We run a robotics development group that lends machines to universities and shows them at trade events. We need a full-size bipedal humanoid robot as a common platform for walking, reaching and greeting work.

1. Stands 1.3 m tall in its ready stance, within 20 mm.
2. Mass 33 kg or less.
3. 29 driven body axes, three neck axes and a gripping hand on each arm.
4. Walks at 1 m/s on level indoor floors, and can stand on one leg with that knee bent.
5. Holds 0.5 kg in each hand with the arm stretched out level. Reach from shoulder to fingertip at least 500 mm.
6. Runs two hours on a charge at an average of 210 W, from a 48 V class supply. It walks about a third of that time.
7. Takes the gloved hands we already use: 0.43 kg each, 48 V, four M3 threads on a 30 mm circle.
8. Sees ahead and sees the floor in front of its feet. Shows a simple face.
9. A person behind it can cut all limb power at once, while the computer keeps running.
10. It is always started and zeroed hanging from our gantry by two straps.
11. Used indoors, dry, 10 to 35 °C, among visitors: closed, smooth, painted surfaces, no loose grease.
12. Joint drives are exchanged as complete closed units, with six spare types at most.
13. 40 robots a year.

The maker has a general CNC machine shop with sheet-metal work, welding and plastics printing, and regular suppliers for castings, forgings, mouldings, gears, motors, circuit boards, rubber and surface treatment.

# The design

**What the legs must hold**

I size the legs for 38 kg, or 373 N, because my sum of the pieces comes out above the 33 kg asked and the covers still to be drawn add to it. The ankle lets the shin lean 25° over a flat foot. The knee then lies 305 × sin 25° = 129 mm ahead of the ankle, so one leg needs 373 × 0.129 = 48 N m at the knee.

At the hip, the body and the free leg hang from the standing leg. About 32 kg acts 120 mm inward: 32 × 9.81 × 0.12 = 38 N m of roll.

In the arm, about 2.5 kg (estimated) acts 245 mm from the shoulder and the payload 486 mm from it. That is 6.0 + 2.4 = 8.4 N m.

**Three drive sizes for 25 joints**

A separate drive for each joint would fit best but fill a store with spares. I use two motors and four planetary ratios:

- **Large:** 1.4 N m motor, 48:1, rated 60 N m, peak 200, 85 rpm. Hip pitch and roll, knee, waist tilt.
- **Medium:** same motor, 16:1, 20 N m, peak 80, 260 rpm. Hip yaw, waist yaw, shoulder pitch.
- **Small:** 0.17 N m motor, 40:1, 6 N m, peak 19, 130 rpm. Ankle pitch, arm yaw, elbow, forearm yaw.

Shoulder roll needs 8.4 N m, which the 40:1 drive cannot hold continuously. A 56:1 reducer in the same housing gives 8.5 N m. Ankle roll takes this drive too: its plugs must point another way than the 40:1 drive's, as at the shoulder, and a second 40:1 drive for that would be a seventh spare type.

Each drive is a turned 7075 housing loaded from behind: crossed-roller output bearing, reducer, stator, rotor, end shield, driver board, cover. The reducer's three pins pass through the output flange and dowel the next link.

**A hip held at both ends**

The pitch drives lie back to back in two milled pelvis halves. From each hangs a yoke with the roll drive behind, a pivot bearing in front and the yaw drive upright between them.

Hanging the leg from the roll drive alone would save the front arm. But 200 N m of pitch torque would then load that drive's rollers with 200 / 0.058 = 3.4 kN across their 58 mm pitch circle. With the pivot 132 mm away the pair of forces falls to 1.5 kN. The controller also holds hip pitch to 140 N m. That gives 1.1 kN, and about 1.25 kN with half the robot's weight added. A 10 × 22 × 6 mm ball bearing, rated about 1.3 kN static, would have nothing left for hip yaw, whose 80 N m adds 80 / 0.132 = 0.6 kN sideways and makes it 1.4 kN in all. The pivot's bearing is therefore 10 × 30 × 9 mm, rated about 2.4 kN. Landing shocks come on top, so it is to be tested.

**Keeping weight out of the shin**

A knee drive on the knee axis is simplest, but it puts about 1.3 kg and an 88 mm barrel there. I place it 135 mm higher and work the shin through a parallelogram. This takes 1.3 × (0.370² − 0.235²) = 0.11 kg m² off the leg's inertia about the hip.

The crank is 36 mm long, so 200 N m pulls the link with 5.6 kN. The link is 7075. Its weakest section, beside the 14 mm bush holes, is (22 − 14) × 10 = 80 mm²: 70 MPa. The holes' edges see more, so the link's fatigue life must be worked out. Its 12 mm steel pins run in lined bushes at 5,560 / (12 × 10) = 46 MPa. The knee's own bushes carry more, because the link pulls 28 mm to one side of them: 5,560 × (28.2 + 7.5) / 15 = 13.2 kN on the nearer one, or 98 MPa on 15 × 9 mm. Their wear is to be tested.

With the knee straight, and again at 120°, the effective lever is only 18 mm. The controller must therefore limit knee torque to 100 N m at the ends of travel, or the link force doubles.

One ankle drive rolls the foot directly. The other sits 205 mm above the ankle and pitches the foot by a rod. Its 30 mm crank and the 40 mm lever give about 25 N m peak with the foot level, and about 20 N m at the toe-down end.

**A waist that leaves room for the battery**

Two tilt drives stacked above the yaw drive would take 2 × 88 = 176 mm of the 202 mm between the yaw face and the shoulder axis. Instead both sit in the torso sides and tilt it about a steel cross by 60 mm cranks and M8 rod ends. They move together to bow and oppositely to lean. At peak torque each rod would see 200 / 0.06 = 3.3 kN, and so would each of the cross's ball bearings, which are 10 × 22 × 6 mm, rated about 1.3 kN. The controller therefore holds these two drives to their rated 60 N m, or 1.0 kN. Waist yaw torque crosses two of these bearings, only 56 mm apart, so that drive is held to its rated 20 N m, or 0.36 kN. Both at once make √(1.0² + 0.36²) = 1.06 kN. The torso's weight and landing shocks add to that, so it must be worked out before release whether these bearings need a larger size.

The battery lies on a shelf above the drives. Two hours at 210 W is 420 Wh. A 46.8 V, 9 Ah pack would hold 421 Wh and leave no reserve, so I use 10 Ah, or 468 Wh. Its 26 cells, 21 mm thick and 70 mm long, lie end to end in two bundles of 13, which makes the pack 144 mm long.

**Arms, wrists and head**

The arm is a chain of milled links joined by the drives. Two 110 N linear servos tilt each hand, 17 mm behind the wrist axis: 2 × 110 × 0.017 = 3.7 N m, against about 0.8 N m from hand and payload. Three bus servos move the head.

One depth camera looks out through an opening in the visor. A second under the chest looks 25° downward. A screen behind the smoked visor shows the face.

**Making 40 sets a year**

Most frame pieces are milled from 7075-T6 and anodised black. The back plate and two plates in the head are cut from 3 mm 5052 sheet. Castings would need a pattern for each of some thirty shapes and would still be machined on every bearing seat. Highly loaded pins, the waist and wrist crosses and the waist rods are 42CrMo4.

Moulded covers would need a tool for every shape, for 40 or 80 pieces a year. I print them in PETG, sand and paint them. Walls are 2 mm, 3.2 mm at the elbows. On the chest, back and thigh covers, long edges that a cut leaves at a flat angle are rounded 0.4 mm so that a printed bead can form them. The visor is 3 mm acrylic bent hot, and the soles are 6 mm cut rubber.

**Power, data and the stop**

A star of cables would take five cables past each hip pitch joint. A daisy chain takes one: supply and CAN FD run from drive to drive, with one bus for each leg and arm. Two gateways, in the pelvis and on the back, join the buses to the computer. The chain's cables loop outside the joints in braided sleeves, except at the wrists, where the wires run without a sleeve.

The stop button on the backpack opens a contactor in the 48 V drive rail. The 12 V rail stays on for the computer.

**Assembly and service**

Rotor bearings are pressed on the bare rotor. The finished rotor then slides into the reducer and end shield with retaining compound, so no press force passes through the gears.

Drives are closed first, then pelvis, legs, torso and head are built up. The torso's covers go on before the arms. Most of the torso's harnesses go in after the battery; most limb cables and the limb covers come last.

A drive comes out once the covers and the link that it turns are off. A hip pitch drive also needs the pelvis split, a waist tilt drive its torso side taken off, and a knee drive a link pin pressed out. Waist yaw and shoulder pitch drives come out with the cups that hold them.

**Check against the brief**

1. Height: met, 1,300 mm in the stance and 1,308 mm with straight legs.
2. Mass: missed, about 36.5 kg by estimate. I know no cheap way to save 3.5 kg, and the covers of point 11 add some: can the buyer accept that? The 38 kg that I size the legs for leaves 1.5 kg for them.
3. Axes: met, 29 + 3 and two hands. Each hand has a single finger axis.
4. Walking at 1 m/s: to be tested. The knee's 85 rpm is 510°/s. One-leg standing takes 48 of the knee's 60 N m and 38 of hip roll's 60, so the torque is there; balance is to be tested. The Medium drive, rated 20 N m, would be 10 mm shorter and about 0.3 kg lighter at hip roll, but could hold that only briefly. The controller holds hip roll to 80 N m peak, because roll torque tilts the hip pitch drive's rollers: 200 N m would bring back the 3.4 kN that the front pivot is there to avoid.
5. Payload: to be tested, since 8.4 N m against 8.5 leaves no reserve. Reach: met, 564 mm.
6. Two hours: met with a new pack at room temperature, 46.8 × 10 = 468 Wh against 420. At 10 °C the cells give less, so a full run is to be tested there. Ageing eats up the extra tenth, so a pack that no longer holds 420 Wh must be replaced. Hip roll averages 38 × √(1/6) = 16 N m at the stated duty. Unbroken walking would make it 27, above the Medium drive's 20 but well within the Large drive's 60.
7. Hands: met, 0.43 kg each, fed with 48 V and held by four M3 screws on a 30 mm circle.
8. Face and sight ahead: met. Floor in front of the feet: missed. The lower camera's axis meets the floor about 1.8 m ahead, so the nearer floor depends on its field of view. It must point down more steeply, at an angle worked out from that view and from the room left above the pelvis when the waist bows.
9. Stop: met. There are no brakes, so the robot sinks when power is cut. It can fall on whoever pressed the button or on a visitor, so near people it must stay in gantry straps, barely slack, once the eyes and shoulder beam are tested for the jerk. The model below doesn't yet contain the steeper lower camera of point 8, the zero marks or stops of point 10 or the covers and gaiters of point 11. It must not be released before they are all in it and the eyes and beam have been tested.
10. Hanging from the gantry: met if the straps hang from a bar wide enough to clear the head, since the two lifting eyes are only 174 mm apart. The head is 190 mm wide, but its front corners lie 91 mm to the side and 66 mm ahead of the neck axis, so it sweeps 2 × √(91² + 66²) = 225 mm as it turns. For walks near people, the gantry must roll along. Each eye is rated 60 kg in a straight pull and carries about 19 kg at rest. Straps to a wide bar slant and lower that rating, so the bar's width and the rating at that slant must be settled together. Zeroing isn't shown: the encoders sit on the rotors, so each joint still needs a mark or stop for its zero.
11. Closed, painted surfaces: missed at the hips, shins and feet, where anodised frames, moving links and cables stay open, so visitors must be kept clear of the legs. Cables also stay open behind the waist and at the arm joints, and the neck post shows. Printed covers must close the hips, shins and feet, and fabric gaiters the cables and neck, with clearance worked out over all joint travel. Grease: sealed output bearings and close lips; to be tested over time. Running at 35 °C: to be tested with the new covers on, as they keep the drives' heat in.
12. Spares: met, six types: one geared drive for each of the four ratios, the wrist servo and the neck servo.
13. Volume: not costed. Cost and machine hours for 40 sets a year have yet to be worked out. Milling, turning and printing need no moulding tools.

Other weak spots:

- With covers on, the waist bows only 10° before chest meets pelvis.
- Ankle and wrist pitch stop at ±25°.
- With the foot level, the ankle can hold the load about 67 mm ahead of its axis at peak torque and 21 mm continuously. With the toes down it holds less, while the sole reaches 114 mm, so the robot cannot stand on its toes.
- Some overhangs in the printed chest and back may droop and need extra sanding.

design.py (build123d, millimetres) builds the pieces and their assembly, and ends with product, the parts list, where each made piece names the folder of its shop programs. Part 1 of 4:

FILE: design.py
"""Bipedal humanoid robot, 1.3 m: 29 body axes, three neck axes and two hands.

Each link has its own frame: x to the robot's left, y to its back, z up. Limb pieces are drawn for the left side.
"""
import functools
import math
from bisect import bisect
from collections import defaultdict
from dataclasses import dataclass, replace
from itertools import accumulate

from build123d import *


# ---------------------------------------------------------------- skeleton
HIP_HEIGHT = 735  # hip pitch axis above the floor
LEG_X = 100
HIP_DROP = 121  # pitch axis to roll axis
YAW_DROP = 40  # roll axis to the top of the thigh
THIGH = 209
SHIN = 305
ANKLE_HEIGHT = 68
WAIST_FACE = 111  # hip axis to the waist yaw output
WAIST_RISE = 29  # from there to the waist cross
SHOULDER_Z = 173  # above the waist cross
SHOULDER_X = 175
ARM_SEAM = 50  # shoulder roll axis to the arm yaw output
UPPER_ARM = 150  # from there to the elbow
ELBOW_DROP = 86  # elbow to the forearm yaw output
FOREARM = 100  # from there to the wrist
NECK_Y = 18
NECK_FACE = 225.5  # neck yaw horn above the waist cross
NECK = 99.5  # from there to the pitch and roll axes
HEAD_RISE = 33  # from there to the middle of the head

LEFT, RIGHT = 1, -1
SIDES = {LEFT: "left", RIGHT: "right"}
# The stance, from upright: pitch is positive backward, roll and yaw outward, knee, elbow and grip when bent.
STANCE = {
    LEFT: dict(hip_pitch=-6, hip_roll=-2.5, hip_yaw=14, shoulder_pitch=0, shoulder_roll=9, arm_yaw=22, elbow=26, forearm_yaw=-15, wrist_pitch=12, wrist_roll=0, grip=30),
    RIGHT: dict(hip_pitch=-9, hip_roll=-3.5, hip_yaw=-18, shoulder_pitch=0, shoulder_roll=9, arm_yaw=0, elbow=15, forearm_yaw=0, wrist_pitch=0, wrist_roll=0, grip=5),
}
HEAD_YAW = -3

# ---------------------------------------------------------------- fits and standard parts
CLEARANCE = {2: 2.4, 2.5: 2.9, 3: 3.4, 4: 4.5, 5: 5.5, 6: 6.6, 8: 9}  # ISO 273
COUNTERBORE = {2: 4.4, 2.5: 5.2, 3: 6.2, 4: 7.6, 5: 9.5}
CAP_HEAD = {2: (3.8, 1.5), 2.5: (4.5, 2), 3: (5.5, 2.5), 4: (7, 3), 5: (8.5, 4), 6: (10, 5), 8: (13, 6)}  # ISO 4762: head, key
BALL_BEARINGS = {684: (4, 9, 4), 686: (6, 13, 5), 6900: (10, 22, 6), 6200: (10, 30, 9)}  # ISO 15: bore, outside, width
PIVOT, PIVOT_LIP = 6900, 18.5
PIVOT_BORE, PIVOT_D, PIVOT_WIDTH = BALL_BEARINGS[PIVOT]
HIP_PIVOT, HIP_PIVOT_LIP = 6200, 26  # the same bore
HIP_PIVOT_D, HIP_PIVOT_WIDTH = BALL_BEARINGS[HIP_PIVOT][1:]
ROD_ENDS = {6: dict(ball=12.7, width=9, eye=18, eye_width=6.75, length=30, thread=12, neck=10, flats=11),  # ISO 12240-4, series K
            8: dict(ball=15.88, width=12, eye=22, eye_width=9, length=36, thread=16, neck=12.5, flats=14)}
PRESS = 0.012  # in the inner ring of an output bearing
PIN_PRESS, F7 = 0.04, 0.025  # a pin's shank in a reamed hole; its journal in a plain bush, ISO 286
DOWEL, DOWEL_PRESS = (6, 16), 0.02  # ISO 2338, in an undersize reamed hole
K5 = 0.005  # ISO 286, on the seats of ball bearings
PLAY = 0.04
LEAD_IN = 0.4
BOARD, BOARD_HOLE = 1.6, 3.2
SOCKET_PEG = (3, 1.7)  # Micro-Fit 3.0: hole, and how far it lies from the middle of the socket
PLATE = 3.04  # stock sheet
FAR = 400


# ---------------------------------------------------------------- drives, all inner sizes
@dataclass(frozen=True)
class Drive:
    """A joint drive. Its output face lies on z = 0 and looks up; depths count down from there; its sockets look along +y."""
    name: str
    family: str
    ratio: int
    rated: float
    peak: int
    rpm: int
    d: float
    face: float  # depth of the housing's mounting face
    pilot: float
    nose: float  # depth of the pilot's end
    lip: float
    mount_circle: float
    mount_screw: float
    mount_count: int
    mount_grip: float
    mount_length: int
    flange: float
    bolt_circle: float
    bolt: float
    bolt_thread: float
    pin_circle: float
    pin: float
    pin_hole: float  # reamed, with room for all three pins to go in at once
    bearing: tuple  # crossed rollers: bore, outside, width
    bearing_at: float
    reducer_d: float
    reducer_length: float
    shrink: float  # interference of the ring gear, which goes into a warmed housing
    sun: float
    sun_seat: float
    stator: float
    stator_bore: float
    rotor_bore: float
    stack: float
    winding: float
    lead_circle: float
    rotor_bearing: int
    cover_circle: float
    cover_screw: float
    cover_angles: tuple
    socket: tuple  # middle of one of the two bus sockets
    socket_notch: tuple  # width, distance from the axis

    @property
    def reducer_at(self):
        return self.bearing_at + self.bearing[2]

    @property
    def motor_at(self):
        return self.reducer_at + self.reducer_length

    @property
    def stack_at(self):
        return self.motor_at + 1 + self.winding

    @property
    def housing_end(self):
        return self.stack_at + self.stack + self.winding + 1.5


MEDIUM = Drive("Medium", "86", ratio=16, rated=20, peak=80, rpm=260, d=88, face=8, pilot=70, nose=1.5, lip=60,
               mount_circle=80, mount_screw=4, mount_count=8, mount_grip=2.8, mount_length=10,
               flange=56, bolt_circle=40, bolt=5, bolt_thread=9, pin_circle=40, pin=6, pin_hole=6.02, bearing=(50, 66, 8), bearing_at=3,
               reducer_d=70, reducer_length=13, shrink=0.09, sun=15, sun_seat=5, stator=78, stator_bore=57, rotor_bore=46, stack=13, winding=3.5, lead_circle=64,
               rotor_bearing=686, cover_circle=83, cover_screw=2.5, cover_angles=(40, 140, 220, 320), socket=(8, 28), socket_notch=(32, 21))
LARGE = replace(MEDIUM, name="Large", ratio=48, rated=60, peak=200, rpm=85, reducer_length=23)
SMALL = Drive("Small", "52", ratio=40, rated=6, peak=19, rpm=130, d=52, face=6.5, pilot=35, nose=4.5, lip=31,
              mount_circle=44, mount_screw=3, mount_count=6, mount_grip=2.3, mount_length=8,
              flange=30, bolt_circle=24, bolt=3, bolt_thread=5.2, pin_circle=13, pin=3.5, pin_hole=3.5, bearing=(20, 36, 8), bearing_at=8,
              reducer_d=38, reducer_length=12, shrink=0.08, sun=8, sun_seat=4, stator=43, stator_bore=28, rotor_bore=20, stack=8, winding=2.5, lead_circle=34,
              rotor_bearing=684, cover_circle=47.5, cover_screw=2, cover_angles=(30, 150, 270), socket=(5.7, 9.2), socket_notch=(24, 2))
SLOW = replace(SMALL, ratio=56, rated=8.5, rpm=92)  # shoulder roll and ankle roll
RING_LOBE, RING_LOBE_DEPTH = 7, 4
SUN_GAP, SHAFT_FLAT = 1.1, 0.5
PIN_OUT = 3  # the carrier's pins stand out of the output face as dowels
PIN_ANGLES = (30, 150, 270)
LEAD_ANGLES = (250, 270, 290)
LEAD = 1.2
SHIELD = 3.5
COVER = 10
COVER_LUG = 3.5
BOARD_LEDGE = 1.5
CENTRE_GRIP = 5
DRIVE_ROOM = 1.5  # on the diameter, round a housing


@dataclass(frozen=True)
class Seat:
    """Where a drive's output face lies on a link: its middle, the way it looks, and the way of the drive's own y."""
    at: tuple
    out: tuple
    mark: tuple

    def place(self, side=LEFT):
        at, out, mark = (Vector(side * v[0], v[1], v[2]) for v in (self.at, self.out, self.mark))
        return Plane(at, x_dir=mark.cross(out), z_dir=out).location


OUT, IN, BACK, FRONT, UP, DOWN = (1, 0, 0), (-1, 0, 0), (0, 1, 0), (0, -1, 0), (0, 0, 1), (0, 0, -1)
ORIGIN = (0, 0, 0)

# ---------------------------------------------------------------- pelvis, waist and torso frame
CUP_D, CUP_DEPTH, CUP_LUG, CUP_NOTCH = 96, 61, 6, 14
CUP_LUGS = [(u * 23, v * 48.5) for u in (1, -1) for v in (1, -1)]
DRIVE_X = 72  # output faces of the drives that lie back to back
PELVIS_HALF, PELVIS_TOP, PELVIS_BLOCK, PELVIS_BOLT = 49, 50, 30, 40
PELVIS_COVER_SCREW = (20, 30)
GATEWAY_SIZE, GATEWAY_HOLE = (62, 72), (25, 19)
POWER_SIZE, POWER_HOLE = (62, 76), (27, 17)
GATEWAY_SOCKETS = {"J1": (-11, -29.5), "J2": (11, -29.5), "J3": (-14, 29), "J4": (2, 30), "J5": (15, 30), "J6": (-26, -6)}
POWER_SOCKETS = {"J1": (-17, 31.5), "J2": (22, 31), "J3": (22, -31), "J4": (3, -31), "J5": (-10, -31), "J6": (-23, -31), "J7": (-12, -16)}
SPACER = 5
HIP_PITCH_CASE = Seat((DRIVE_X, 0, 0), OUT, DOWN)
WAIST_YAW_CASE = Seat((0, 0, WAIST_FACE), UP, BACK)
WAIST_YAW_LINK = Seat(ORIGIN, UP, BACK)
WAIST_EAR, WAIST_CHEEK_SCREWS = (25, 33), [(-18.5, 4.5), (18.5, 4.5)]
WAIST_DRIVE_Z, WAIST_CRANK, WAIST_ROD, WAIST_ROD_X = 70, 60, 80, 58
WAIST_TILT_CASE = Seat((DRIVE_X, 0, WAIST_DRIVE_Z), OUT, BACK)
WAIST_TILT_LINK = Seat((DRIVE_X, 0, 0), OUT, BACK)
SIDE_X = (DRIVE_X - LARGE.face, DRIVE_X - 1)
SHELF_Z, SHELF_Y, SHELF_SCREWS = (116, 124), (-60, 76), (-32, 0, 32)
BEAM_Z, BEAM_SCREWS, EYE_X = (222, 228), (-10, 10), 87
BATTERY, BATTERY_Y = (120, 144, 62), -69  # size, front face
BATTERY_SCREW_X = 40
BACK_PLATE_X, BACK_PLATE_Z = 79, (52, 207)
BACK_Y = SHELF_Y[1] + PLATE
GATEWAY_AT, POWER_AT, COMPUTER_AT = (0, 174), (46, 92), (-37, 95)
COMPUTER, COMPUTER_HOLE = (82, 82, 26), 34
PACK_SCREWS = [(52, 201), (-52, 201), (-60, 142), (72, 140)]

# ---------------------------------------------------------------- leg
YOKE_HALF, YOKE_FRONT, YOKE_TOP, YOKE_HUB = 28, -73, (-70, -62), 59
ROLL_FACE = 58
ROLL_RING_SCREWS, ROLL_RING_DOWELS = (-11, 0, 11), (-21, 21)
HIP_PITCH_LINK = Seat((DRIVE_X - LEG_X, 0, 0), OUT, DOWN)
HIP_ROLL_CASE = Seat((0, ROLL_FACE, -HIP_DROP), FRONT, IN)
HIP_ROLL_LINK = Seat((0, ROLL_FACE, 0), FRONT, OUT)  # the same on both sides
HIP_YAW_CASE = Seat((0, 0, -YAW_DROP), DOWN, IN)
HIP_YAW_LINK = Seat(ORIGIN, DOWN, OUT)
PIVOT_Y = -71.5  # front face of the hip's pivot bearing
KNEE_DRIVE_Z = -74
THIGH_HALF, KNEE_BOSS = 11, 38
KNEE_CASE = Seat((-THIGH_HALF - 1, 0, KNEE_DRIVE_Z), IN, BACK)
KNEE_LINK = Seat((-THIGH_HALF - 1, 0, 0), IN, DOWN)
KNEE_CRANK, KNEE_CRANK_ANGLE, KNEE_LEVER_X = 36, 30, -23
KNEE_LEVER = (KNEE_CRANK * math.sin(math.radians(KNEE_CRANK_ANGLE)), -KNEE_CRANK * math.cos(math.radians(KNEE_CRANK_ANGLE)))
KNEE_BUSH, LINK_BUSH = (15, 17, 9), (12, 14, 10)  # ISO 3547: bore, outside, length
LINK_EYE, LINK_SHANK, LINK_PLAY = 22, 11, 0.2
THIGH_SCREWS, THIGH_SCREW_FACE, THIGH_RING_SCREW = (-146, -172), 10, -134
SHIN_HALF, SHIN_SLOT, SHIN_END, SHIN_FOOT = 20, 12.1, -262, 29.5
ANKLE_DRIVE_Z, ANKLE_BARREL, ANKLE_FACE = -100, 63, -8
ANKLE_PITCH_CASE = Seat((ANKLE_FACE, 0, ANKLE_DRIVE_Z), IN, BACK)
ANKLE_PITCH_LINK = Seat((ANKLE_FACE, 0, 0), IN, BACK)
ANKLE_CRANK, ANKLE_ROD, ANKLE_LEVER, ANKLE_ROD_X = 30, 183, (40, 22), -18.5
ANKLE_ROLL_FACE = -27
ANKLE_ROLL_CASE = Seat((0, ANKLE_ROLL_FACE, 0), FRONT, DOWN)
ANKLE_ROLL_LINK = Seat((0, ANKLE_ROLL_FACE, 0), FRONT, UP)
CHEEK = 8
CHEEK_SCREWS = [(y, z) for y in (-8, 8) for z in (51, 66)]
SOLE, FOOT_TOP = 6, -44
HEEL, BALL = (50, 0, 33), (80, 0, -74)  # diameter, x, y
CLEVIS_SCREWS = [(x, -33) for x in (-13, 0, 13)]

# ---------------------------------------------------------------- arm, inner sizes
SHOULDER_FACE = SIDE_X[1] + CUP_DEPTH
SHOULDER_PITCH_CASE = Seat((SHOULDER_FACE, 0, SHOULDER_Z), OUT, BACK)
SHOULDER_PITCH_LINK = Seat((SHOULDER_FACE - SHOULDER_X, 0, 0), OUT, UP)
SHOULDER_ROLL_FACE, SLEEVE = -29, 58
SHOULDER_ROLL_SEAT = Seat((0, SHOULDER_ROLL_FACE, 0), FRONT, UP)
ARM_YAW_CASE = Seat(ORIGIN, UP, BACK)
ARM_YAW_LINK = Seat((0, 0, -ARM_SEAM), UP, BACK)
ELBOW_FACE = 28
ELBOW_CASE = Seat((ELBOW_FACE, 0, -UPPER_ARM), OUT, BACK)
ELBOW_LINK = Seat((ELBOW_FACE, 0, 0), OUT, DOWN)
FOREARM_YAW_CASE = Seat((0, 0, -ELBOW_DROP), DOWN, BACK)
FOREARM_YAW_LINK = Seat(ORIGIN, DOWN, BACK)
ARM_PLATE, SPINE_HALF = 6, 10
SHOULDER_SCREWS = [(21, -39), (-21, -39)]
UPPER_ARM_SCREWS = [(24, -76), (22, -94)]
ELBOW_SCREWS = [(31, -38), (31, -56)]
FOREARM_SCREWS = [(0, -28), (0, -54)]
PUSHER_X, PUSHER_Y, PUSHER_TOP, STUD_X = 13, 17, -13, 6.5
WRIST_CROSS, WRIST_EAR, HAND_FACE, HAND_CIRCLE = 7, (7.2, 11.5), -18, 30
KNUCKLE = (0, 0, -100)

# ---------------------------------------------------------------- neck and head, inner sizes
SERVO, SERVO_AXIS, HORN, HORN_CIRCLE = (28.5, 46.5, 34), 11.25, (20.5, 3.5), 16
HORN_THREAD, NECK_EAR = 3, 3
SERVO_FACE_HOLES = [(x, y) for x in (-11, 11) for y in (-8, 32)]
SERVO_END_HOLES = [(-8, -13), (8, -25)]
NECK_YAW_SEAT = Seat((0, NECK_Y, NECK_FACE), UP, FRONT)
NECK_PITCH_SEAT = Seat((13, 0, 0), OUT, UP)
NECK_ROLL_SEAT = Seat((0, -53, 0), FRONT, UP)
CARRIER_Y = NECK_ROLL_SEAT.at[1] - PLATE
HEAD_SCREWS = [(62, HEAD_RISE), (-62, HEAD_RISE)]
SCREEN, SCREEN_Z = (104, 52), 23
SCREEN_HOLES = [(x, SCREEN_Z + z) for x in (-44, 44) for z in (-18, 18)]
CAMERA, CAMERA_SCREW, CAMERA_Z = (74, 18, 24), 22.5, 61
BELLY_CAMERA = Pos(0, -64, -36) * Rot(25, 0, 0)

# ---------------------------------------------------------------- sockets and leads of bought units
JST_GH_4, JST_PH_4, JST_EH_3, JST_XH_2, JST_XH_4 = (6.4, 4.4, 3.2), (10, 4.7, 4.7), (9.7, 4, 4.7), (7.5, 5.9, 5.2), (12.5, 5.9, 5.2)  # width, height and depth of the socket
COMPUTER_PORTS = {name: Seat((x, y, SPACER + COMPUTER[2]), UP, BACK) for name, x, y in (("supply", -32, -20), ("lower", -17, -32), ("upper", -32, 21), ("belly", -32, 3), ("camera", 15, 32), ("screen", 3, 32))}
BATTERY_LEAD = Seat((45, BATTERY_Y + BATTERY[1], 139), BACK, UP)
BATTERY_SOCKET = Seat((46, BATTERY_LEAD.at[1], 174), BACK, UP)
SENSOR_SOCKET = Seat((0, -PELVIS_HALF - 7, GATEWAY_HOLE[1] - 12), DOWN, BACK)
SERVO_SOCKET = Seat((SERVO[0] / 2, 20, -28), OUT, UP)
CAMERA_SOCKET = Seat(ORIGIN, BACK, UP)
SCREEN_SOCKET = Seat((28, CARRIER_Y - 4, SCREEN_Z), BACK, UP)
PUSHER_SOCKET = Seat((0, -7, -52), FRONT, OUT)
HAND_SOCKET = Seat((0, -17, HAND_FACE), UP, BACK)
THIGH_TIE_MOUNT = Seat((0, 25, -23), BACK, UP)
FAN_LEAD = Seat((-20, 12, 3), IN, UP)
STOP_LUGS, SWITCH_LUGS, CHARGE_LUGS = (Seat((0, 0, -depth), DOWN, BACK) for depth in (28, 12.5, 6.5))

# ---------------------------------------------------------------- skin
# Rows: height, inner and outer side, front and back, fullness (back, front), parting.
WALL = 2
SEAM, GLUE_GAP, PAINT = 0.3, 0.06, 0.04
FEATHER_ANGLE, FEATHER_ROUND = 45, 0.4  # a wall that runs out sharper than this ends in a round that a bead can form
FRONT_HALF, BACK_HALF = -1, 1
POST_D, WELL_D, WELL_FLOOR, PILOT_D = 8.6, 6.2, 2.5, 2.3
CHEST_ROWS = [(-60, -64, 64, -65, 64, (3.5, 2.6), 0), (-49, -74, 74, -72, 76, (4, 2.7), 0), (-32, -84, 84, -79, 87, (4.6, 3), 0), (-5, -89, 89, -85, 93, (5, 3.2), 0),
              (50, -90, 90, -87, 95, (5, 3.2), 0), (100, -91, 91, -87, 95, (5, 3.2), 0), (128, -103, 103, -86, 95, (4.4, 3.1), 0), (155, -119, 119, -84, 93, (3.5, 3), 0),
              (180, -123, 123, -79, 90, (3.2, 2.9), 0), (205, -118, 118, -67, 84, (3, 2.8), 0), (226, -105, 105, -47, 72, (2.7, 2.5), 0), (240, -78, 78, -30, 58, (2.5, 2.3), 0),
              (249, -44, 44, -17, 47, (2.5, 2.2), 0), (257, -27, 27, -9, 41, (2.5, 2.2), 0)]
HEM = (30, 13)  # from this far out the lower edge rises at this angle, and clears the pelvis as the waist rolls
OVAL, OVAL_Z, OVAL_SEAT = (64, 147), 96, -76
COLLAR, COLLAR_Z = (75, 73), 186  # half width, reach to the front
FLANK, FLANK_Z, FLANK_X = (88, 128), 49, (76, 99)
CHEST_POSTS = {FRONT_HALF: [(-12, 120), (-9, -22)], BACK_HALF: [(40, 210), (9, -22)]}
FLANK_SCREWS = [(-21, 4), (21, 4)]
COLLAR_RIM = 1.2  # round the neck
COLLAR_SCREWS = [(36, 22), (-36, 22)]
PACK, PACK_Z, PACK_Y = (170, 168), 129, 146
STOP_AT, FAN_AT, FAN_HOLE = (0, 182), (-37, 95), 16
SWITCH_AT, SWITCH_CUT_OUT, CHARGE_AT = (60, 184), (19.4, 13), (62, 160)
PELVIS_ROWS = [(-56, -37, 37, -59, 68, 5, 0), (-46, -42, 42, -68, 73, 6, 0), (-15, -46, 46, -75, 75, 7, 0), (25, -49, 49, -75, 75, 7, 0), (55, -52, 52, -70, 72, 6, 0), (70, -52, 52, -64, 66, 5, 0)]
PELVIS_ARCH = 110
THIGH_ROWS = [(-236, -32, 29, -34, 16, 2.8, 0), (-225, -40, 38, -45, 26, 2.8, 0), (-205, -45, 44, -53, 38, 3, 0), (-170, -48, 47, -57, 51, 3.2, 0), (-120, -50, 50, -58, 60, 3.3, 0),
              (-70, -51, 52, -58, 62, 3.3, 0), (-42, -51, 52, -57, 62, 3.3, 0), (-30, -49, 50, -54, 60, 3.3, 0)]
THIGH_RING, THIGH_CAP, THIGH_CAP_X = 108, 72, 67
KNEECAP, KNEECAP_Z, KNEECAP_TOP = 50, -204, -168
SHOULDER_ROWS = [(-49, -30, 34, -38, 30, (3.5, 4), 0), (-25, -32, 34, -39, 30, 5, 0), (33, -33, 33, -39, 30, 6, 0)]
SHOULDER_SLOT, SHOULDER_SLOT_FRONT = 22, -20
THIGH_TIE, ARM_TIE = (39, -136), (-14, -100)
UPPER_ARM_ROWS = [(-114, -28, 32, -29, 29, 2.8, 0), (-75, -29, 35, -30, 30, 3, 0), (-30, -30, 35, -32, 30, 3.2, 0), (-1, -30, 35, -35, 30, 3.2, 0)]
ELBOW_ROWS = [(-74, -30, 38, -30, 30, 3.2, 0), (-50, -34, 39, -31, 31, 3.4, 0), (-20, -36, 39, -32, 32, 4, 0), (31, -36, 38, -31, 31, 4.5, 0)]
ELBOW_WALL = 3.2
FOREARM_ROWS = [(-91, -26, 26, -24, 29, (3.2, 2.6), 0), (-60, -28, 28, -26, 31, (3.2, 2.8), 0), (-25, -29, 29, -28, 31, (3.2, 2.8), 0), (-1, -28, 28, -27, 29, (3, 2.6), 0)]
CUFF_ROWS = [(-26, -23, 23, -27, 27, 2.6, 0), (-12, -24, 24, -25, 28, 2.9, 0), (3, -25, 25, -25, 28, 3, 0)]
PALM_ROWS = [(-100, -14, 14, -36, 36, 3, 0), (-78, -18, 17, -38, 36, 2.8, 0), (-52, -21, 20, -34, 31, 2.6, 0), (-26.5, -22, 22, -27, 27, 2.5, 0)]
FINGERS = [(-27, 72), (-9, 78), (9, 73), (27, 60)]  # y, length
FINGER_D = 20
THUMB = [(-6, -24, -52), (-14, -43, -88), (-18, -50, -122)]
# The head's rows run from face to back: depth, chin and crown, right and left, fullness.
HEAD_ROWS = [(-66, -62, 61, -91, 91, 2.7, 0), (-50, -66, 66, -95, 95, 2.7, 0), (-25, -67, 67, -95, 95, 2.7, 0), (5, -63, 63, -88, 88, 2.6, 0), (28, -51, 51, -72, 72, 2.5, 0),
             (43, -33, 33, -48, 48, 2.4, 0), (49, -19, 19, -28, 28, 2.3, 0)]
HEAD_SEAM = 16
BEZEL_ROWS = [(-75, -52, 52, -79, 79, 2.7, 0), (-71, -57, 56, -85, 85, 2.7, 0), (-66, -59, 58, -88, 88, 2.7, 0)]
VISOR, VISOR_Y, VISOR_RADIUS, VISOR_SHEET = (150, 94), -77.5, 520, 3
EAR, EAR_Y, EAR_SEAT = (54, 76), -17, 78

# ---------------------------------------------------------------- outlines and features
UPRIGHT = Plane(ORIGIN, x_dir=UP, z_dir=BACK)
FACING = Plane((0, 0, HEAD_RISE), x_dir=BACK, z_dir=OUT)
WAY = {"X": Vector(OUT), "Y": Vector(BACK), "Z": Vector(UP)}


def across(axis, at):
    """The sketch plane across an axis. Its coordinates are (y, z) for X, (x, z) for Y and (x, y) for Z."""
    return {"X": Plane.YZ.offset(at), "Y": Plane.XZ.offset(-at), "Z": Plane.XY.offset(at)}[axis]


def polar(d, angles):
    return [(d / 2 * math.cos(math.radians(a)), d / 2 * math.sin(math.radians(a))) for a in angles]


def corners(u, v, at=(0, 0)):
    return [(at[0] + i * u, at[1] + j * v) for i in (1, -1) for j in (1, -1)]


def disc(d, u=0, v=0):
    return Face(Wire.make_circle(d / 2, Plane((u, v, 0))))


def outline(*points):
    """A polygon through (u, v) or (u, v, corner radius)."""
    at, bends = [Vector(p[0], p[1]) for p in points], []
    for k, p in enumerate(points):
        if len(p) < 3 or not p[2]:
            bends.append([at[k]])
            continue
        a, b = (at[k - 1] - at[k]).normalized(), (at[(k + 1) % len(at)] - at[k]).normalized()
        half = math.acos(a.dot(b)) / 2
        bends.append([at[k] + a * (p[2] / math.tan(half)), at[k] + (a + b).normalized() * (p[2] / math.sin(half) - p[2]), at[k] + b * (p[2] / math.tan(half))])
    edges = []
    for bend, following in zip(bends, bends[1:] + bends[:1]):
        if len(bend) == 3:
            edges.append(Edge.make_three_point_arc(*bend))
        if (following[0] - bend[-1]).length > 1e-6:
            edges.append(Edge.make_line(bend[-1], following[0]))
    face = Face(Wire(edges))
    return face if face.normal_at().Z > 0 else -face


def mirrored(*points):
    """An outline that is symmetric about u = 0, from its right half."""
    return outline(*points, *((-p[0], *p[1:]) for p in reversed(points)))


def oblong(u0, u1, v0, v1, r=0):
    return outline((u0, v0, r), (u1, v0, r), (u1, v1, r), (u0, v1, r))


def centred(size, r=0, at=(0, 0), grow=0):
    return oblong(at[0] - size[0] / 2 - grow, at[0] + size[0] / 2 + grow, at[1] - size[1] / 2 - grow, at[1] + size[1] / 2 + grow, r and r + grow)


def belt(*circles):
    """The outline drawn tight round circles (d, u, v), given anticlockwise."""
    spans = []
    for (d0, *a), (d1, *b) in zip(circles, circles[1:] + circles[:1]):
        spans.append(math.atan2(b[1] - a[1], b[0] - a[0]) - math.acos((d0 - d1) / 2 / math.dist(a, b)))
    on = lambda c, t: Vector(c[1] + c[0] / 2 * math.cos(t), c[2] + c[0] / 2 * math.sin(t))
    edges = []
    for k, circle in enumerate(circles):
        start, turn = spans[k - 1], (spans[k] - spans[k - 1]) % math.tau
        edges += [Edge.make_three_point_arc(*(on(circle, start + turn * f) for f in (0, 0.5, 1))), Edge.make_line(on(circle, spans[k]), on(circles[(k + 1) % len(circles)], spans[k]))]
    return Face(Wire(edges))


def blend(r, first, *others):
    """Outlines joined into one, with a cutter's radius in the corners where they meet."""
    face = first.fuse(*others).clean().faces()[0]
    inside = lambda v: sum(face.is_inside(Vector(v) + Vector(*p)) for p in polar(0.2, range(3, 360, 10))) > 19
    return face.fillet_2d(r, [v for v in face.vertices() if inside(v)])


def prism(shape, axis, start, end):
    return Solid.extrude(across(axis, start) * shape, WAY[axis] * (end - start))


def pad(shape, axis, start, end, mode=Mode.ADD):
    extrude(across(axis, start) * shape, amount=end - start, dir=WAY[axis], mode=mode)


def pocket(shape, axis, start=-FAR, end=FAR):
    pad(shape, axis, start, end, Mode.SUBTRACT)


def trim(shape, axis):
    pad(shape, axis, -FAR, FAR, Mode.INTERSECT)


def holes(d, points, axis, start=-FAR, end=FAR, place=Location()):
    add([place * prism(disc(d, *p), axis, start, end) for p in points], mode=Mode.SUBTRACT)


def turned(*points, place=Location(), mode=Mode.ADD):
    """Revolves a half section of (diameter, z) or (diameter, z, chamfer) about z."""
    at, section = [Vector(p[0] / 2, 0, p[1]) for p in points], []
    for k, p in enumerate(points):
        section += [at[k] + (at[j % len(at)] - at[k]).normalized() * p[2] for j in (k - 1, k + 1)] if len(p) > 2 else [at[k]]
    revolve(place * Face(Wire.make_polygon(section)), Axis.Z.located(place), mode=mode)


def toward(at, way):
    return Plane(at, z_dir=way).location


def mount_points(drive):
    return polar(drive.mount_circle, [90 + 360 * (k + 0.5) / drive.mount_count for k in range(drive.mount_count)])


def bolt_points(drive, count=6):
    return polar(drive.bolt_circle, (60, 120, 240, 300, 0, 180)[:count])


def bolt_grip(drive):
    return {"86": 12, "52": 8}[drive.family] - drive.bolt_thread


def case_seat(drive, seat):
    """Pilot bore and counterbored holes for a drive's housing."""
    place = seat.place()
    holes(drive.pilot, [(0, 0)], "Z", -drive.face, -1, place)
    holes(CLEARANCE[drive.mount_screw], mount_points(drive), "Z", -drive.face, -1, place)
    holes(COUNTERBORE[drive.mount_screw], mount_points(drive), "Z", drive.mount_grip - drive.face, -1, place)


def output_seat(drive, seat, thick, count=6, sunk=True):
    """Dowel holes and screw holes for a drive's output flange."""
    place = seat.place()
    holes(drive.pin_hole, polar(drive.pin_circle, PIN_ANGLES), "Z", 0, PIN_OUT + 1, place)
    holes(CLEARANCE[drive.bolt], bolt_points(drive, count), "Z", 0, thick, place)
    if sunk:
        holes(COUNTERBORE[drive.bolt], bolt_points(drive, count), "Z", bolt_grip(drive), thick, place)


def trunnion(at, way, boss, width=PIVOT_WIDTH):
    """A journal for a pivot bearing, behind a boss that touches its inner ring only."""
    turned((0, 0), (13, 0), (13, boss), (PIVOT_BORE + K5, boss), (PIVOT_BORE + K5, boss + width, LEAD_IN), (0, boss + width), place=toward(at, way))


# ---------------------------------------------------------------- lofted bodies
def section(x, y0, y1, z0, z1, n, mid, side):
    """The outline across X at x: y0 to y1 wide at height mid, z0 to z1 high. n: 2 an ellipse, 3 full, 6 nearly square."""
    y, half, edges = (y0 + y1) / 2, (y1 - y0) / 2, []
    for high, power in zip((z1 - mid, z0 - mid), n):
        turns = [k * math.pi / 200 for k in range(201)]
        fine = [(y + half * math.copysign(abs(math.cos(t)) ** (2 / power), math.cos(t)), mid + high * (math.sin(t) ** (2 / power) if 0 < k < 200 else 0)) for k, t in enumerate(turns)]
        run = [0, *accumulate(math.dist(a, b) for a, b in zip(fine, fine[1:]))]
        spots = [(bisect(run, s := run[-1] * k / 12) - 1, s) for k in range(1, 12)]
        points = [fine[0], *([a + (b - a) * (s - run[i]) / (run[i + 1] - run[i]) for a, b in zip(fine[i], fine[i + 1])] for i, s in spots), fine[-1]]
        ways = [Vector(0, 0, way * math.copysign(run[-1] / 12, high)) for way in (1, -1)]
        edges.append(Edge.make_spline([Vector(x, *p) for p in points], ways, parameters=list(range(13)), scale=False))
    return Wire([edges[side < 0], Edge.make_line((x, y0, mid), (x, y1, mid))] if side else edges)


def rounded(row, depth, how):
    """Rows that close an end as a barrel about "y" or "z"."""
    x, y0, y1, z0, z1, n, mid = row
    y, out = (y0 + y1) / 2, []
    for f in (1, 0.99, 0.97, 0.93, 0.87, 0.8, 0.7, 0.6, 0.5, 0.4, 0.3, 0.2):
        fy, fz = (1, f) if how == "y" else (f, 1 - (1 - f) ** 4 * 0.4)
        out.append((x - depth * (1 - math.sqrt(1 - f * f)), y + (y0 - y) * fy, y + (y1 - y) * fy, mid + (z0 - mid) * fz, mid + (z1 - mid) * fz, n, mid))
    return out


def even(rows):
    """Rows at even steps, on curves that pass through the given ones and never overshoot them."""
    flat = [(*r[:5], *(r[5] if isinstance(r[5], tuple) else (r[5], r[5])), r[6]) for r in rows]
    steps = [math.hypot(b[0] - a[0], max(abs(v - u) for u, v in zip(a[1:5], b[1:5]))) for a, b in zip(flat, flat[1:])]
    rates = [[(v - u) / h for u, v in zip(a, b)] for a, b, h in zip(flat, flat[1:], steps)]
    slopes = [rates[0], *([2 * p * q / (p + q) if p * q > 0 else 0 for p, q in zip(a, b)] for a, b in zip(rates, rates[1:])), rates[-1]]
    out, count = [], max(round(sum(steps) / 15), len(rows) + 3)
    for i in range(count):
        s, k = i * sum(steps) / (count - 1), 0
        while k < len(steps) - 1 and s > steps[k]:
            s, k = s - steps[k], k + 1
        t, h = s / steps[k], steps[k]
        r = [(1 + 2 * t) * (1 - t) ** 2 * a + t * (1 - t) ** 2 * h * p + t * t * (3 - 2 * t) * b + t * t * (t - 1) * h * q for a, b, p, q in zip(flat[k], flat[k + 1], slopes[k], slopes[k + 1])]
        out.append((*r[:5], (r[5], r[6]), r[7]))
    return out


def body(rows, wall=0.0, side=0, end=None, shut=False, at=UPRIGHT):
    """A smooth solid through rows. With wall: the room inside, open at both ends unless the last is shut or closed by a barrel. side: one half only."""
    if wall:
        slope = lambda k, i: (rows[min(k + 1, len(rows) - 1)][i] - rows[max(k - 1, 0)][i]) / (rows[min(k + 1, len(rows) - 1)][0] - rows[max(k - 1, 0)][0])
        rows = [(r[0], *(r[i] + wall * math.hypot(1, slope(k, i)) * (1 if i % 2 else -1) for i in range(1, 5)), *r[5:]) for k, r in enumerate(rows)]
        rows = [(rows[0][0] - 0.2, *rows[0][1:]), *rows[1:-1], (rows[-1][0] + (-wall if end or shut else 0.2), *rows[-1][1:])]
    if end:
        rows = [*rows[:-1], *rounded(rows[-1], end[0] - wall, end[1])]
    return Solid.make_loft([at * section(*r[:6], r[6] - side * bool(wall), side) for r in even(rows)])


def half_shell(rows, half, wall=WALL, **ends):
    add(body(rows, side=half, **ends))
    add(body(rows, wall, side=half, **ends), mode=Mode.SUBTRACT)


def round_feathers(cover, angle=FEATHER_ANGLE):
    """Rounds the long edges where a cut leaves a cover's wall at a flat angle."""
    sides = defaultdict(list)
    for face in cover.faces():
        for edge in face.edges():
            sides[edge].append(face)
    wedge = lambda edge, a, b: min(180 - a.normal_at(edge @ (k / 8)).get_angle(b.normal_at(edge @ (k / 8))) for k in range(9))
    fillet([edge for edge, faces in sides.items() if len(faces) == 2 and edge.length > 7 and wedge(edge, *faces) < angle], FEATHER_ROUND)


def open_seam():
    """The arm's covers close on their posts, with a gap along the parting."""
    pocket(centred((FAR, FAR)), "Y", -SEAM / 2, SEAM / 2)


def screw_posts(rows, half, points, faces, **ends):
    """Posts that clamp the frame between faces: the back half's take the screws' heads, the front half's their threads."""
    within = body(rows, WALL / 2, **ends)
    for p in points:
        add(within & (prism(disc(POST_D, *p), "Y", faces[1], FAR) if half == BACK_HALF else prism(disc(POST_D - 1, *p), "Y", -FAR, faces[0])))
    if half == BACK_HALF:
        holes(WELL_D, points, "Y", faces[1] + WELL_FLOOR, FAR)
        holes(CLEARANCE[3], points, "Y", faces[1], faces[1] + WELL_FLOOR)
    else:
        holes(PILOT_D, points, "Y", faces[0] - 11, faces[0])


# ---------------------------------------------------------------- the pieces of a drive
def lobe_points(m):
    return polar(m.stator - RING_LOBE - 0.6, range(0, 360, 90))


def drive_housing(m):
    end = -m.housing_end
    with BuildPart() as housing:
        turned((m.lip, -m.nose), (m.pilot - PLAY, -m.nose, LEAD_IN), (m.pilot - PLAY, -m.face), (m.d, -m.face, 0.5), (m.d, end, 0.5), (m.stator, end, LEAD_IN),
               (m.stator, -m.motor_at), (m.reducer_d, -m.motor_at, LEAD_IN), (m.reducer_d, -m.reducer_at), (m.bearing[1], -m.reducer_at, 0.3),
               (m.bearing[1], -m.bearing_at), (m.lip, -m.bearing_at))
        for p in lobe_points(m):
            pocket(disc(RING_LOBE, *p), "Z", -m.motor_at, RING_LOBE_DEPTH - m.motor_at)
        holes(m.mount_screw, mount_points(m), "Z", -m.face - 2 * m.mount_screw - 0.6, -m.face)
        holes(m.cover_screw, polar(m.cover_circle, m.cover_angles), "Z", end, end + 6)
    return housing.part


def output_flange(m):
    hub, back = m.bearing[0] + PRESS, 0.1 - m.reducer_at
    with BuildPart() as flange:
        turned((CLEARANCE[m.bolt], 0), (m.flange, 0, LEAD_IN), (m.flange, 0.5 - m.bearing_at), (m.bearing[0] + 4.5, 0.5 - m.bearing_at), (m.bearing[0] + 4.5, -m.bearing_at),
               (hub, -m.bearing_at), (hub, back, LEAD_IN), (CLEARANCE[m.bolt], back))
        holes(COUNTERBORE[m.bolt], [(0, 0)], "Z", CENTRE_GRIP - m.reducer_at, 0)
        holes(m.bolt, bolt_points(m), "Z")
        holes(m.pin_hole, polar(m.pin_circle, PIN_ANGLES), "Z")
    return flange.part


def rotor_hub(m):
    """z = 0 is the housing's rear end."""
    bore, _, width = BALL_BEARINGS[m.rotor_bearing]
    shaft, front, stack = bore + K5, m.housing_end - m.motor_at + 0.5 - width, m.winding + 1.5
    tip = front + width + SUN_GAP + m.sun_seat
    with BuildPart() as hub:
        turned((0, -1), (shaft, -1, 0.3), (shaft, width - 1), (bore + 1.5, width - 1), (bore + 1.5, width - 0.75), (m.rotor_bore + 2, width - 0.75), (m.rotor_bore + 2, stack),
               (m.rotor_bore - PLAY, stack), (m.rotor_bore - PLAY, front - 1, LEAD_IN), (bore + 1.5, front - 1), (bore + 1.5, front), (shaft, front), (shaft, tip, 0.3), (0, tip))
        pocket(oblong(bore / 2 - SHAFT_FLAT, bore, -bore, bore), "Z", tip - m.sun_seat, tip)
        if m.rotor_bore > 40:
            holes(10.5, polar(28, range(0, 360, 60)), "Z")
    return hub.part


def end_shield(m):
    """z = 0 is the housing's rear end."""
    _, seat, width = BALL_BEARINGS[m.rotor_bearing]
    recess = m.stator - 2 * BOARD_LEDGE
    with BuildPart() as shield:
        turned((seat + PLAY / 2, width - 1, 0.3), (seat + 4, width - 1), (seat + 4, 1), (m.stator - PLAY, 1, 0.3), (m.stator - PLAY, 0), (m.d, 0, 0.5), (m.d, -SHIELD, 0.5), (recess, -SHIELD), (recess, -1), (seat + PLAY / 2, -1))
        holes(CLEARANCE[m.cover_screw], polar(m.cover_circle, m.cover_angles), "Z")
        holes(3.4, polar(m.lead_circle, LEAD_ANGLES), "Z")
    return shield.part


def drive_cover(m):
    """z = 0 is the face on the end shield."""
    room, (notch, reach) = m.stator - 2 * BOARD_LEDGE, m.socket_notch
    with BuildPart() as cover:
        turned((m.stator, 0, 0.3), (m.d, 0, 0.5), (m.d, -COVER, 1), (0, -COVER), (0, 1.5 - COVER), (room, 1.5 - COVER), (room, -BOARD), (m.stator, -BOARD))
        pocket(oblong(-notch / 2, notch / 2, reach, m.d, 2.5), "Z", -COVER, 0.3 - BOARD)
        for angle in m.cover_angles:
            pocket(Rot(0, 0, angle) * oblong(m.cover_circle / 2 - 2.7, m.d, -2.7, 2.7, 2.7), "Z", -COVER, -COVER_LUG)
        holes(CLEARANCE[m.cover_screw], polar(m.cover_circle, m.cover_angles), "Z")
    return cover.part


def socket_points(m):
    return [(way * m.socket[0], m.socket[1]) for way in (-1, 1)]


def driver_board(m, upright=False):
    with BuildPart() as board:
        pad(disc(m.stator - 0.4), "Z", 0, BOARD)
        holes(LEAD + 0.2, polar(m.lead_circle, LEAD_ANGLES), "Z")
        if not upright:
            holes(SOCKET_PEG[0], [(x, y + SOCKET_PEG[1]) for x, y in socket_points(m)], "Z")
    return board.part


def stator(m):
    """Stack, potted end windings and three phase leads; z = 0 is the housing's rear end."""
    low, high, coil, bore = m.winding + 1.5, m.winding + 1.5 + m.stack, m.stator - 4, m.stator_bore
    with BuildPart() as part:
        turned((bore, low), (bore + 2, low), (bore + 2, 1.5), (coil, 1.5), (coil, low), (m.stator - PLAY, low), (m.stator - PLAY, high), (coil, high),
               (coil, high + m.winding, 1), (bore + 2, high + m.winding), (bore + 2, high), (bore, high))
        for p in polar(m.lead_circle, LEAD_ANGLES):
            pad(disc(LEAD, *p), "Z", -SHIELD - BOARD - 0.8, 2)
    return part.part


def sleeve(bore, outside, length):
    with BuildPart() as part:
        turned((bore, 0), (outside, 0), (outside, length), (bore, length))
    return part.part


def roller_ring(m, outer):
    bore, outside, width = m.bearing
    pitch, mid = (bore + outside) / 2 + (0.3 if outer else -0.3), width / 2
    with BuildPart() as ring:
        turned((pitch, 0), (outside if outer else bore, 0, 0.4), (outside if outer else bore, width, 0.4), (pitch, width), (pitch, mid + 2), (pitch + 4, mid), (pitch, mid - 2))
    return ring.part


def reducer_ring(m):
    """The ring gear. Its lobes take the torque, its rim butts on the stator's stack, and its wall holds the rotor's front bearing."""
    _, seat, width = BALL_BEARINGS[m.rotor_bearing]
    teeth, back, outside = m.reducer_d * 0.88, -m.motor_at, m.reducer_d + m.shrink
    with BuildPart() as ring:
        turned((teeth, -m.reducer_at), (outside, -m.reducer_at, 0.5), (outside, back), (m.stator - 0.2, back), (m.stator - 0.2, -m.stack_at), (m.stator - 3, -m.stack_at), (m.stator - 3, back - 0.6),
               (m.stator_bore, back - 0.6), (m.stator_bore, back), (seat + 3, back), (seat + 3, back + 0.5 - width), (seat + PLAY / 2, back + 0.5 - width, LEAD_IN),
               (seat + PLAY / 2, back + 0.5), (seat - 2, back + 0.5), (seat - 2, back + 1.2), (teeth, back + 1.2))
        for p in lobe_points(m):
            pad(disc(RING_LOBE - PLAY, *p), "Z", back, back + RING_LOBE_DEPTH - 0.2)
        pocket(disc(teeth), "Z", back + 1.2, 0)
    return ring.part


def reducer_sun(m):
    """Its bore has a flat, as the rotor's shaft has."""
    bore = BALL_BEARINGS[m.rotor_bearing][0]
    with BuildPart() as sun:
        pad(disc(m.sun), "Z", 0, m.reducer_length - 8)
        pocket(disc(bore + K5 + PLAY / 2) & oblong(-bore, bore / 2 - SHAFT_FLAT + PLAY / 4, -bore, bore), "Z")
        chamfer(sun.faces().sort_by(Axis.Z)[0].inner_wires()[0].edges(), LEAD_IN)
    return sun.part


def reducer_carrier(m):
    """The output carrier with its planets and its three drive pins."""
    planet, plate = (m.reducer_d * 0.88 - m.sun) / 2, -m.reducer_at - 6
    with BuildPart() as carrier:
        pad(disc(m.bearing[0] + 5), "Z", plate, -m.reducer_at)
        for p in polar(m.sun + planet, PIN_ANGLES):
            pad(disc(planet - 0.6, *p), "Z", 1.6 - m.motor_at, plate + 0.5)
        for p in polar(m.pin_circle, PIN_ANGLES):
            turned((0, -m.reducer_at), (m.pin - 0.01, -m.reducer_at), (m.pin - 0.01, PIN_OUT, LEAD_IN), (0, PIN_OUT), place=Pos(*p))
        holes(m.bolt, [(0, 0)], "Z")
    return carrier.part


def make_large_housing():
    return drive_housing(LARGE)


def make_medium_housing():
    return drive_housing(MEDIUM)


def make_small_housing():
    return drive_housing(SMALL)


def make_output_flange_86():
    return output_flange(MEDIUM)


def make_output_flange_52():
    return output_flange(SMALL)


def make_rotor_hub_86():
    return rotor_hub(MEDIUM)


def make_rotor_hub_52():
    return rotor_hub(SMALL)


def make_end_shield_86():
    return end_shield(MEDIUM)


def make_end_shield_52():
    return end_shield(SMALL)


def make_drive_cover_86():
    return drive_cover(MEDIUM)


def make_drive_cover_52():
    return drive_cover(SMALL)


def make_driver_board_86():
    return driver_board(MEDIUM)


def make_driver_board_52():
    return driver_board(SMALL)


def make_driver_board_52_upright():
    return driver_board(SMALL, upright=True)


# ---------------------------------------------------------------- pelvis, waist and torso frame
def make_pelvis_half():
    h, b = PELVIS_HALF, PELVIS_BOLT
    with BuildPart() as half:
        pad(disc(CUP_D), "X", 0, DRIVE_X - 1)
        pad(mirrored((h, -h, 9), (h, 36, 5), (55, 42, 2), (55, PELVIS_TOP)), "X", 0, PELVIS_BLOCK)
        pocket(disc(LARGE.d + DRIVE_ROOM), "X", 0, DRIVE_X - LARGE.face)
        pocket(oblong(-17, 17, -60, -30), "X", 0, CUP_NOTCH)
        case_seat(LARGE, HIP_PITCH_CASE)
        holes(CLEARANCE[4], [(b, b), (b, -b)], "X")
        holes(COUNTERBORE[4], [(b, b), (b, -b)], "X", 8, FAR)
        holes(4, [(-b, b), (-b, -b)], "X", 0, 10)
        holes(4, CUP_LUGS[:2], "Z", PELVIS_TOP - 7.5, PELVIS_TOP)
        for way in (1, -1):  # gateway behind, inertial sensor in front, covers below
            holes(3, corners(*GATEWAY_HOLE)[:2], "Y", way * 38, way * h)
            holes(3, [(PELVIS_COVER_SCREW[0], way * PELVIS_COVER_SCREW[1])], "Z", -h, 7 - h)
    return half.part


def make_drive_cup():
    with BuildPart() as cup:
        pad(disc(CUP_D), "Z", -CUP_DEPTH, -1)
        pad(blend(3.5, disc(CUP_D), *(belt((11, u, v), (13, u * 0.8, v * 0.8)) for u, v in CUP_LUGS)), "Z", -CUP_DEPTH, CUP_LUG - CUP_DEPTH)
        pocket(disc(MEDIUM.d + DRIVE_ROOM), "Z", -CUP_DEPTH, -MEDIUM.face)
        pocket(oblong(-15.5, 15.5, 30, 70), "Z", -CUP_DEPTH, CUP_NOTCH - CUP_DEPTH)
        case_seat(MEDIUM, Seat(ORIGIN, UP, BACK))
        holes(CLEARANCE[4], CUP_LUGS, "Z")
    return cup.part


def make_waist_yoke():
    near, far = WAIST_EAR
    tail, reach = WAIST_RISE + WAIST_DRIVE_Z - WAIST_ROD, WAIST_ROD_X - ROD_ENDS[8]["width"] / 2
    with BuildPart() as yoke:
        pad(oblong(-27, 27, -near, far, 6), "Z", 0, 9)
        pad(outline((-14, 0), (14, 0), (14, WAIST_RISE + 14, 14), (-14, WAIST_RISE + 14, 14)), "Y", near, far)
        pad(oblong(far, WAIST_CRANK - 8, 0, tail + 8), "X", -14, 14)
        pad(oblong(4 - reach, reach - 4, WAIST_CRANK - 8, WAIST_CRANK + 8), "Z", tail - 8, tail + 8)
        pad(disc(10.6, WAIST_CRANK, tail), "X", -reach, reach)
        for way in (1, -1):
            holes(8, [(WAIST_CRANK, tail)], "X", way * (reach - 16), way * reach)
        holes(PIVOT_D, [(0, WAIST_RISE)], "Y", near, near + PIVOT_WIDTH)
        holes(PIVOT_LIP, [(0, WAIST_RISE)], "Y", near, near + PIVOT_WIDTH + 0.5)
        output_seat(MEDIUM, WAIST_YAW_LINK, 9)
        holes(4, WAIST_CHEEK_SCREWS, "Y", -near, 9.5 - near)
    return yoke.part


def make_waist_cheek():
    near, far = WAIST_EAR
    with BuildPart() as cheek:
        pad(belt((28, 0, WAIST_RISE), (9, -19, 4.5), (9, 19, 4.5)), "Y", -far, -near)
        holes(PIVOT_D, [(0, WAIST_RISE)], "Y", -near - PIVOT_WIDTH, -near)
        holes(PIVOT_LIP, [(0, WAIST_RISE)], "Y")
        holes(CLEARANCE[4], WAIST_CHEEK_SCREWS, "Y")
    return cheek.part


def make_waist_cross():
    x, y = SIDE_X[0] - 1.5, WAIST_EAR[0] - 1
    with BuildPart() as cross:
        pad(mirrored((8, -y), (8, -11, 7), (x, -7), (x, 7), (8, 11, 7), (8, y)), "Z", -7, 7)
        for way, reach in ((OUT, x), (IN, x), (BACK, y), (FRONT, y)):
            trunnion(Vector(way) * reach, way, 1)
    return cross.part


def make_waist_crank():
    ball = WAIST_ROD_X + ROD_ENDS[8]["width"] / 2
    with BuildPart() as crank:
        pad(belt((54, 0, 0), (18, WAIST_CRANK, 0)), "X", DRIVE_X, DRIVE_X + 8)
        pad(disc(16, WAIST_CRANK, 0), "X", ball + 2, DRIVE_X)
        pad(disc(11.5, WAIST_CRANK, 0), "X", ball, ball + 2)
        holes(8, [(WAIST_CRANK, 0)], "X")
        output_seat(LARGE, WAIST_TILT_LINK, 8)
    return crank.part


def tie_rod(thread, centres, d):
    """The rod between two rod ends, which are screwed tight on its shoulders, with threadlocker."""
    half, stud = centres / 2 - ROD_ENDS[thread]["length"], ROD_ENDS[thread]["thread"] - 1
    end = [(d, half, 0.5), (thread - 1.8, half), (thread - 1.8, half + 2.5), (thread, half + 2.5), (thread, half + stud, 0.8), (0, half + stud)]
    with BuildPart() as rod:
        turned(*end, *((p[0], -p[1], *p[2:]) for p in reversed(end)))
    return rod.part


def make_waist_rod():
    return tie_rod(8, WAIST_ROD, 12.5)


def make_torso_side():
    with BuildPart() as plate:
        pad(mirrored((14, -27, 5), (27, 4, 12), (28, 26, 12), (47, 50, 20), (47, 86, 20), (36, 106, 10), (55, 138, 8), (55, 200, 6), (44, 215, 6), (15, BEAM_Z[0])), "X", *SIDE_X)
        pocket(disc(60, 0, SHOULDER_Z - 6), "X")
        case_seat(LARGE, WAIST_TILT_CASE)
        holes(PIVOT_D, [(0, 0)], "X", SIDE_X[0], SIDE_X[0] + PIVOT_WIDTH - 0.5)
        holes(PIVOT_LIP, [(0, 0)], "X")
        holes(4, [(v, SHOULDER_Z + u) for u, v in CUP_LUGS], "X")
        holes(3, [*FLANK_SCREWS, *{(way * y, z) for posts in CHEST_POSTS.values() for y, z in posts for way in (1, -1)}], "X")
        shelf = [(y, sum(SHELF_Z) / 2) for y in SHELF_SCREWS]
        holes(CLEARANCE[4], shelf, "X")
        holes(COUNTERBORE[4], shelf, "X", SIDE_X[0] + 2.8, FAR)
        holes(4, [(sum(SIDE_X) / 2, y) for y in BEAM_SCREWS], "Z", BEAM_Z[0] - 9.5, BEAM_Z[0])
    return plate.part


def make_battery_shelf():
    x, z = SIDE_X[0], sum(SHELF_Z) / 2
    with BuildPart() as shelf:
        pad(oblong(-x, x, *SHELF_Y, 6), "Z", *SHELF_Z)
        for at in corners(26, 28, (0, sum(SHELF_Y) / 2)):
            pocket(centred((45, 49), 10, at), "Z")
        for way in (1, -1):
            holes(4, [(y, z) for y in SHELF_SCREWS], "X", way * (x - 9), way * x)
        holes(4, [(u, z) for u in SHELF_SCREWS], "Y", SHELF_Y[1] - 9, SHELF_Y[1])
        holes(4, [(BATTERY_SCREW_X, z), (-BATTERY_SCREW_X, z)], "Y", SHELF_Y[0], SHELF_Y[0] + 9)
    return shelf.part


def make_shoulder_beam():
    with BuildPart() as beam:
        pad(mirrored((20, -21, 10), (74, -16, 6), (EYE_X + 6, -5, 4), (EYE_X + 6, 5, 4), (74, 16, 6), (20, 36, 10)), "Z", *BEAM_Z)
        holes(21.5, [(0, NECK_Y)], "Z")
        holes(CLEARANCE[2.5], SERVO_FACE_HOLES, "Z", place=NECK_YAW_SEAT.place())
        feet = corners(sum(SIDE_X) / 2, BEAM_SCREWS[1])
        holes(CLEARANCE[4], feet, "Z")
        holes(COUNTERBORE[4], feet, "Z", BEAM_Z[0] + 2.5, FAR)
        holes(5, [(EYE_X, 0), (-EYE_X, 0)], "Z")
        holes(3, COLLAR_SCREWS, "Z")
    return beam.part

def make_back_plate():
    (low, high), x = BACK_PLATE_Z, BACK_PLATE_X
    with BuildPart() as plate:
        pad(mirrored((x, low, 8), (x, 148, 4), (60, 148, 4), (60, high, 6)), "Y", SHELF_Y[1], BACK_Y)
        pocket(oblong(4, 15, 60, 112, 4), "Y")  # waist cable
        pocket(oblong(38, 62, 132, 146, 3), "Y")  # battery lead
        pocket(centred((19, 14), 3, BATTERY_SOCKET.at[::2]), "Y")
        pocket(centred((50, 26), 8, COMPUTER_AT), "Y")
        holes(CLEARANCE[4], [(u, sum(SHELF_Z) / 2) for u in SHELF_SCREWS], "Y")
        holes(3, [*corners(COMPUTER_HOLE, COMPUTER_HOLE, COMPUTER_AT), *corners(*GATEWAY_HOLE[::-1], GATEWAY_AT), *corners(*POWER_HOLE, POWER_AT), *PACK_SCREWS], "Y")
    return plate.part


def flat_board(size, hole, pegs=()):
    with BuildPart() as board:
        pad(centred(size, 2), "Z", 0, BOARD)
        holes(BOARD_HOLE, corners(*hole), "Z")
        for p in pegs:
            holes(SOCKET_PEG[0], [p], "Z")
    return board.part


def make_gateway_board():
    return flat_board(GATEWAY_SIZE, GATEWAY_HOLE, [(x, y - SOCKET_PEG[1]) for x, y in map(GATEWAY_SOCKETS.get, ("J1", "J2"))])


def make_power_board():
    return flat_board(POWER_SIZE, POWER_HOLE)


# ---------------------------------------------------------------- leg
@functools.cache
def make_left_hip_yoke():
    (under, top), r, back, w = YOKE_TOP, YOKE_HUB / 2, ROLL_FACE + 1, YOKE_HALF
    chin, inner = -HIP_DROP - 22, YOKE_FRONT + 14
    with BuildPart() as yoke:
        pad(outline((r, r, r), (-r, r, r), (-r, -12, 40), (-39, top, 7), (YOKE_FRONT, top, 7), (YOKE_FRONT, chin), (inner, chin), (inner, under, 7), (back, under), (back, top + 8),
                    (38, top + 8, 7), (r, -12, 40)), "X", -w, w)
        trim(outline((-w, r + 1), (2, r + 1), (w, top + 8), (w, 4 - HIP_DROP, 30), (13, chin, 14), (-13, chin, 14), (-w, 4 - HIP_DROP, 30)), "Y")
        pocket(outline((r - 4, r - 4, r - 4), (4 - r, r - 4, r - 4), (4 - r, -12, 40), (-33, top + 8, 7), (33, top + 8, 7), (r - 4, -12, 40)), "X", 7 - w, FAR)
        pocket(outline((20, under - 4, 5), (-20, under - 4, 5), (-20, chin + 5, 19), (20, chin + 5, 19)), "Y", YOKE_FRONT, PIVOT_Y)
        holes(HIP_PIVOT_D, [(0, -HIP_DROP)], "Y", YOKE_FRONT, PIVOT_Y + HIP_PIVOT_WIDTH)
        holes(HIP_PIVOT_LIP, [(0, -HIP_DROP)], "Y", YOKE_FRONT, inner)
        output_seat(LARGE, HIP_PITCH_LINK, 7, sunk=False)
        holes(5, [(x, top) for x in ROLL_RING_SCREWS], "Y", back - 11, back)
        holes(DOWEL[0] - DOWEL_PRESS, [(x, top) for x in ROLL_RING_DOWELS], "Y", back - 10, back)
    return yoke.part


def make_roll_ring():
    top = YOKE_TOP[1]
    with BuildPart() as ring:
        pad(blend(7, disc(CUP_D + 2, 0, -HIP_DROP), oblong(-YOKE_HALF, YOKE_HALF, -HIP_DROP, top + 8, 4)), "Y", ROLL_FACE + 1, ROLL_FACE + MEDIUM.face)
        case_seat(LARGE, HIP_ROLL_CASE)
        holes(CLEARANCE[5], [(x, top) for x in ROLL_RING_SCREWS], "Y")
        holes(DOWEL[0] + DOWEL_PRESS, [(x, top) for x in ROLL_RING_DOWELS], "Y")
    return ring.part


def make_hip_cradle():
    floor, front = 1 - YAW_DROP, YOKE_FRONT + 16
    plan = belt((92, 0, 0), (8, 21, ROLL_FACE - 4), (8, -21, ROLL_FACE - 4), (92, 0, 0), (8, -12, front + 4), (8, 12, front + 4))
    with BuildPart() as cradle:
        pad(outline((-25, floor), (25, floor), (25, 25, 25), (-25, 25, 25)), "Y", ROLL_FACE - 7, ROLL_FACE)
        trim(plan, "Z")
        pad(plan, "Z", floor, MEDIUM.face - YAW_DROP)
        pad(outline((-12, floor), (12, floor), (12, 12, 12), (-12, 12, 12)), "Y", front, front + 9)
        trunnion((0, front, 0), FRONT, front - PIVOT_Y - HIP_PIVOT_WIDTH, HIP_PIVOT_WIDTH)
        holes(7, [(0, -MEDIUM.bolt_circle / 2)], "Y", front, 0)  # the driver reaches the lowest screw through it
        case_seat(MEDIUM, HIP_YAW_CASE)
        output_seat(LARGE, HIP_ROLL_LINK, 7, sunk=False)
    return cradle.part
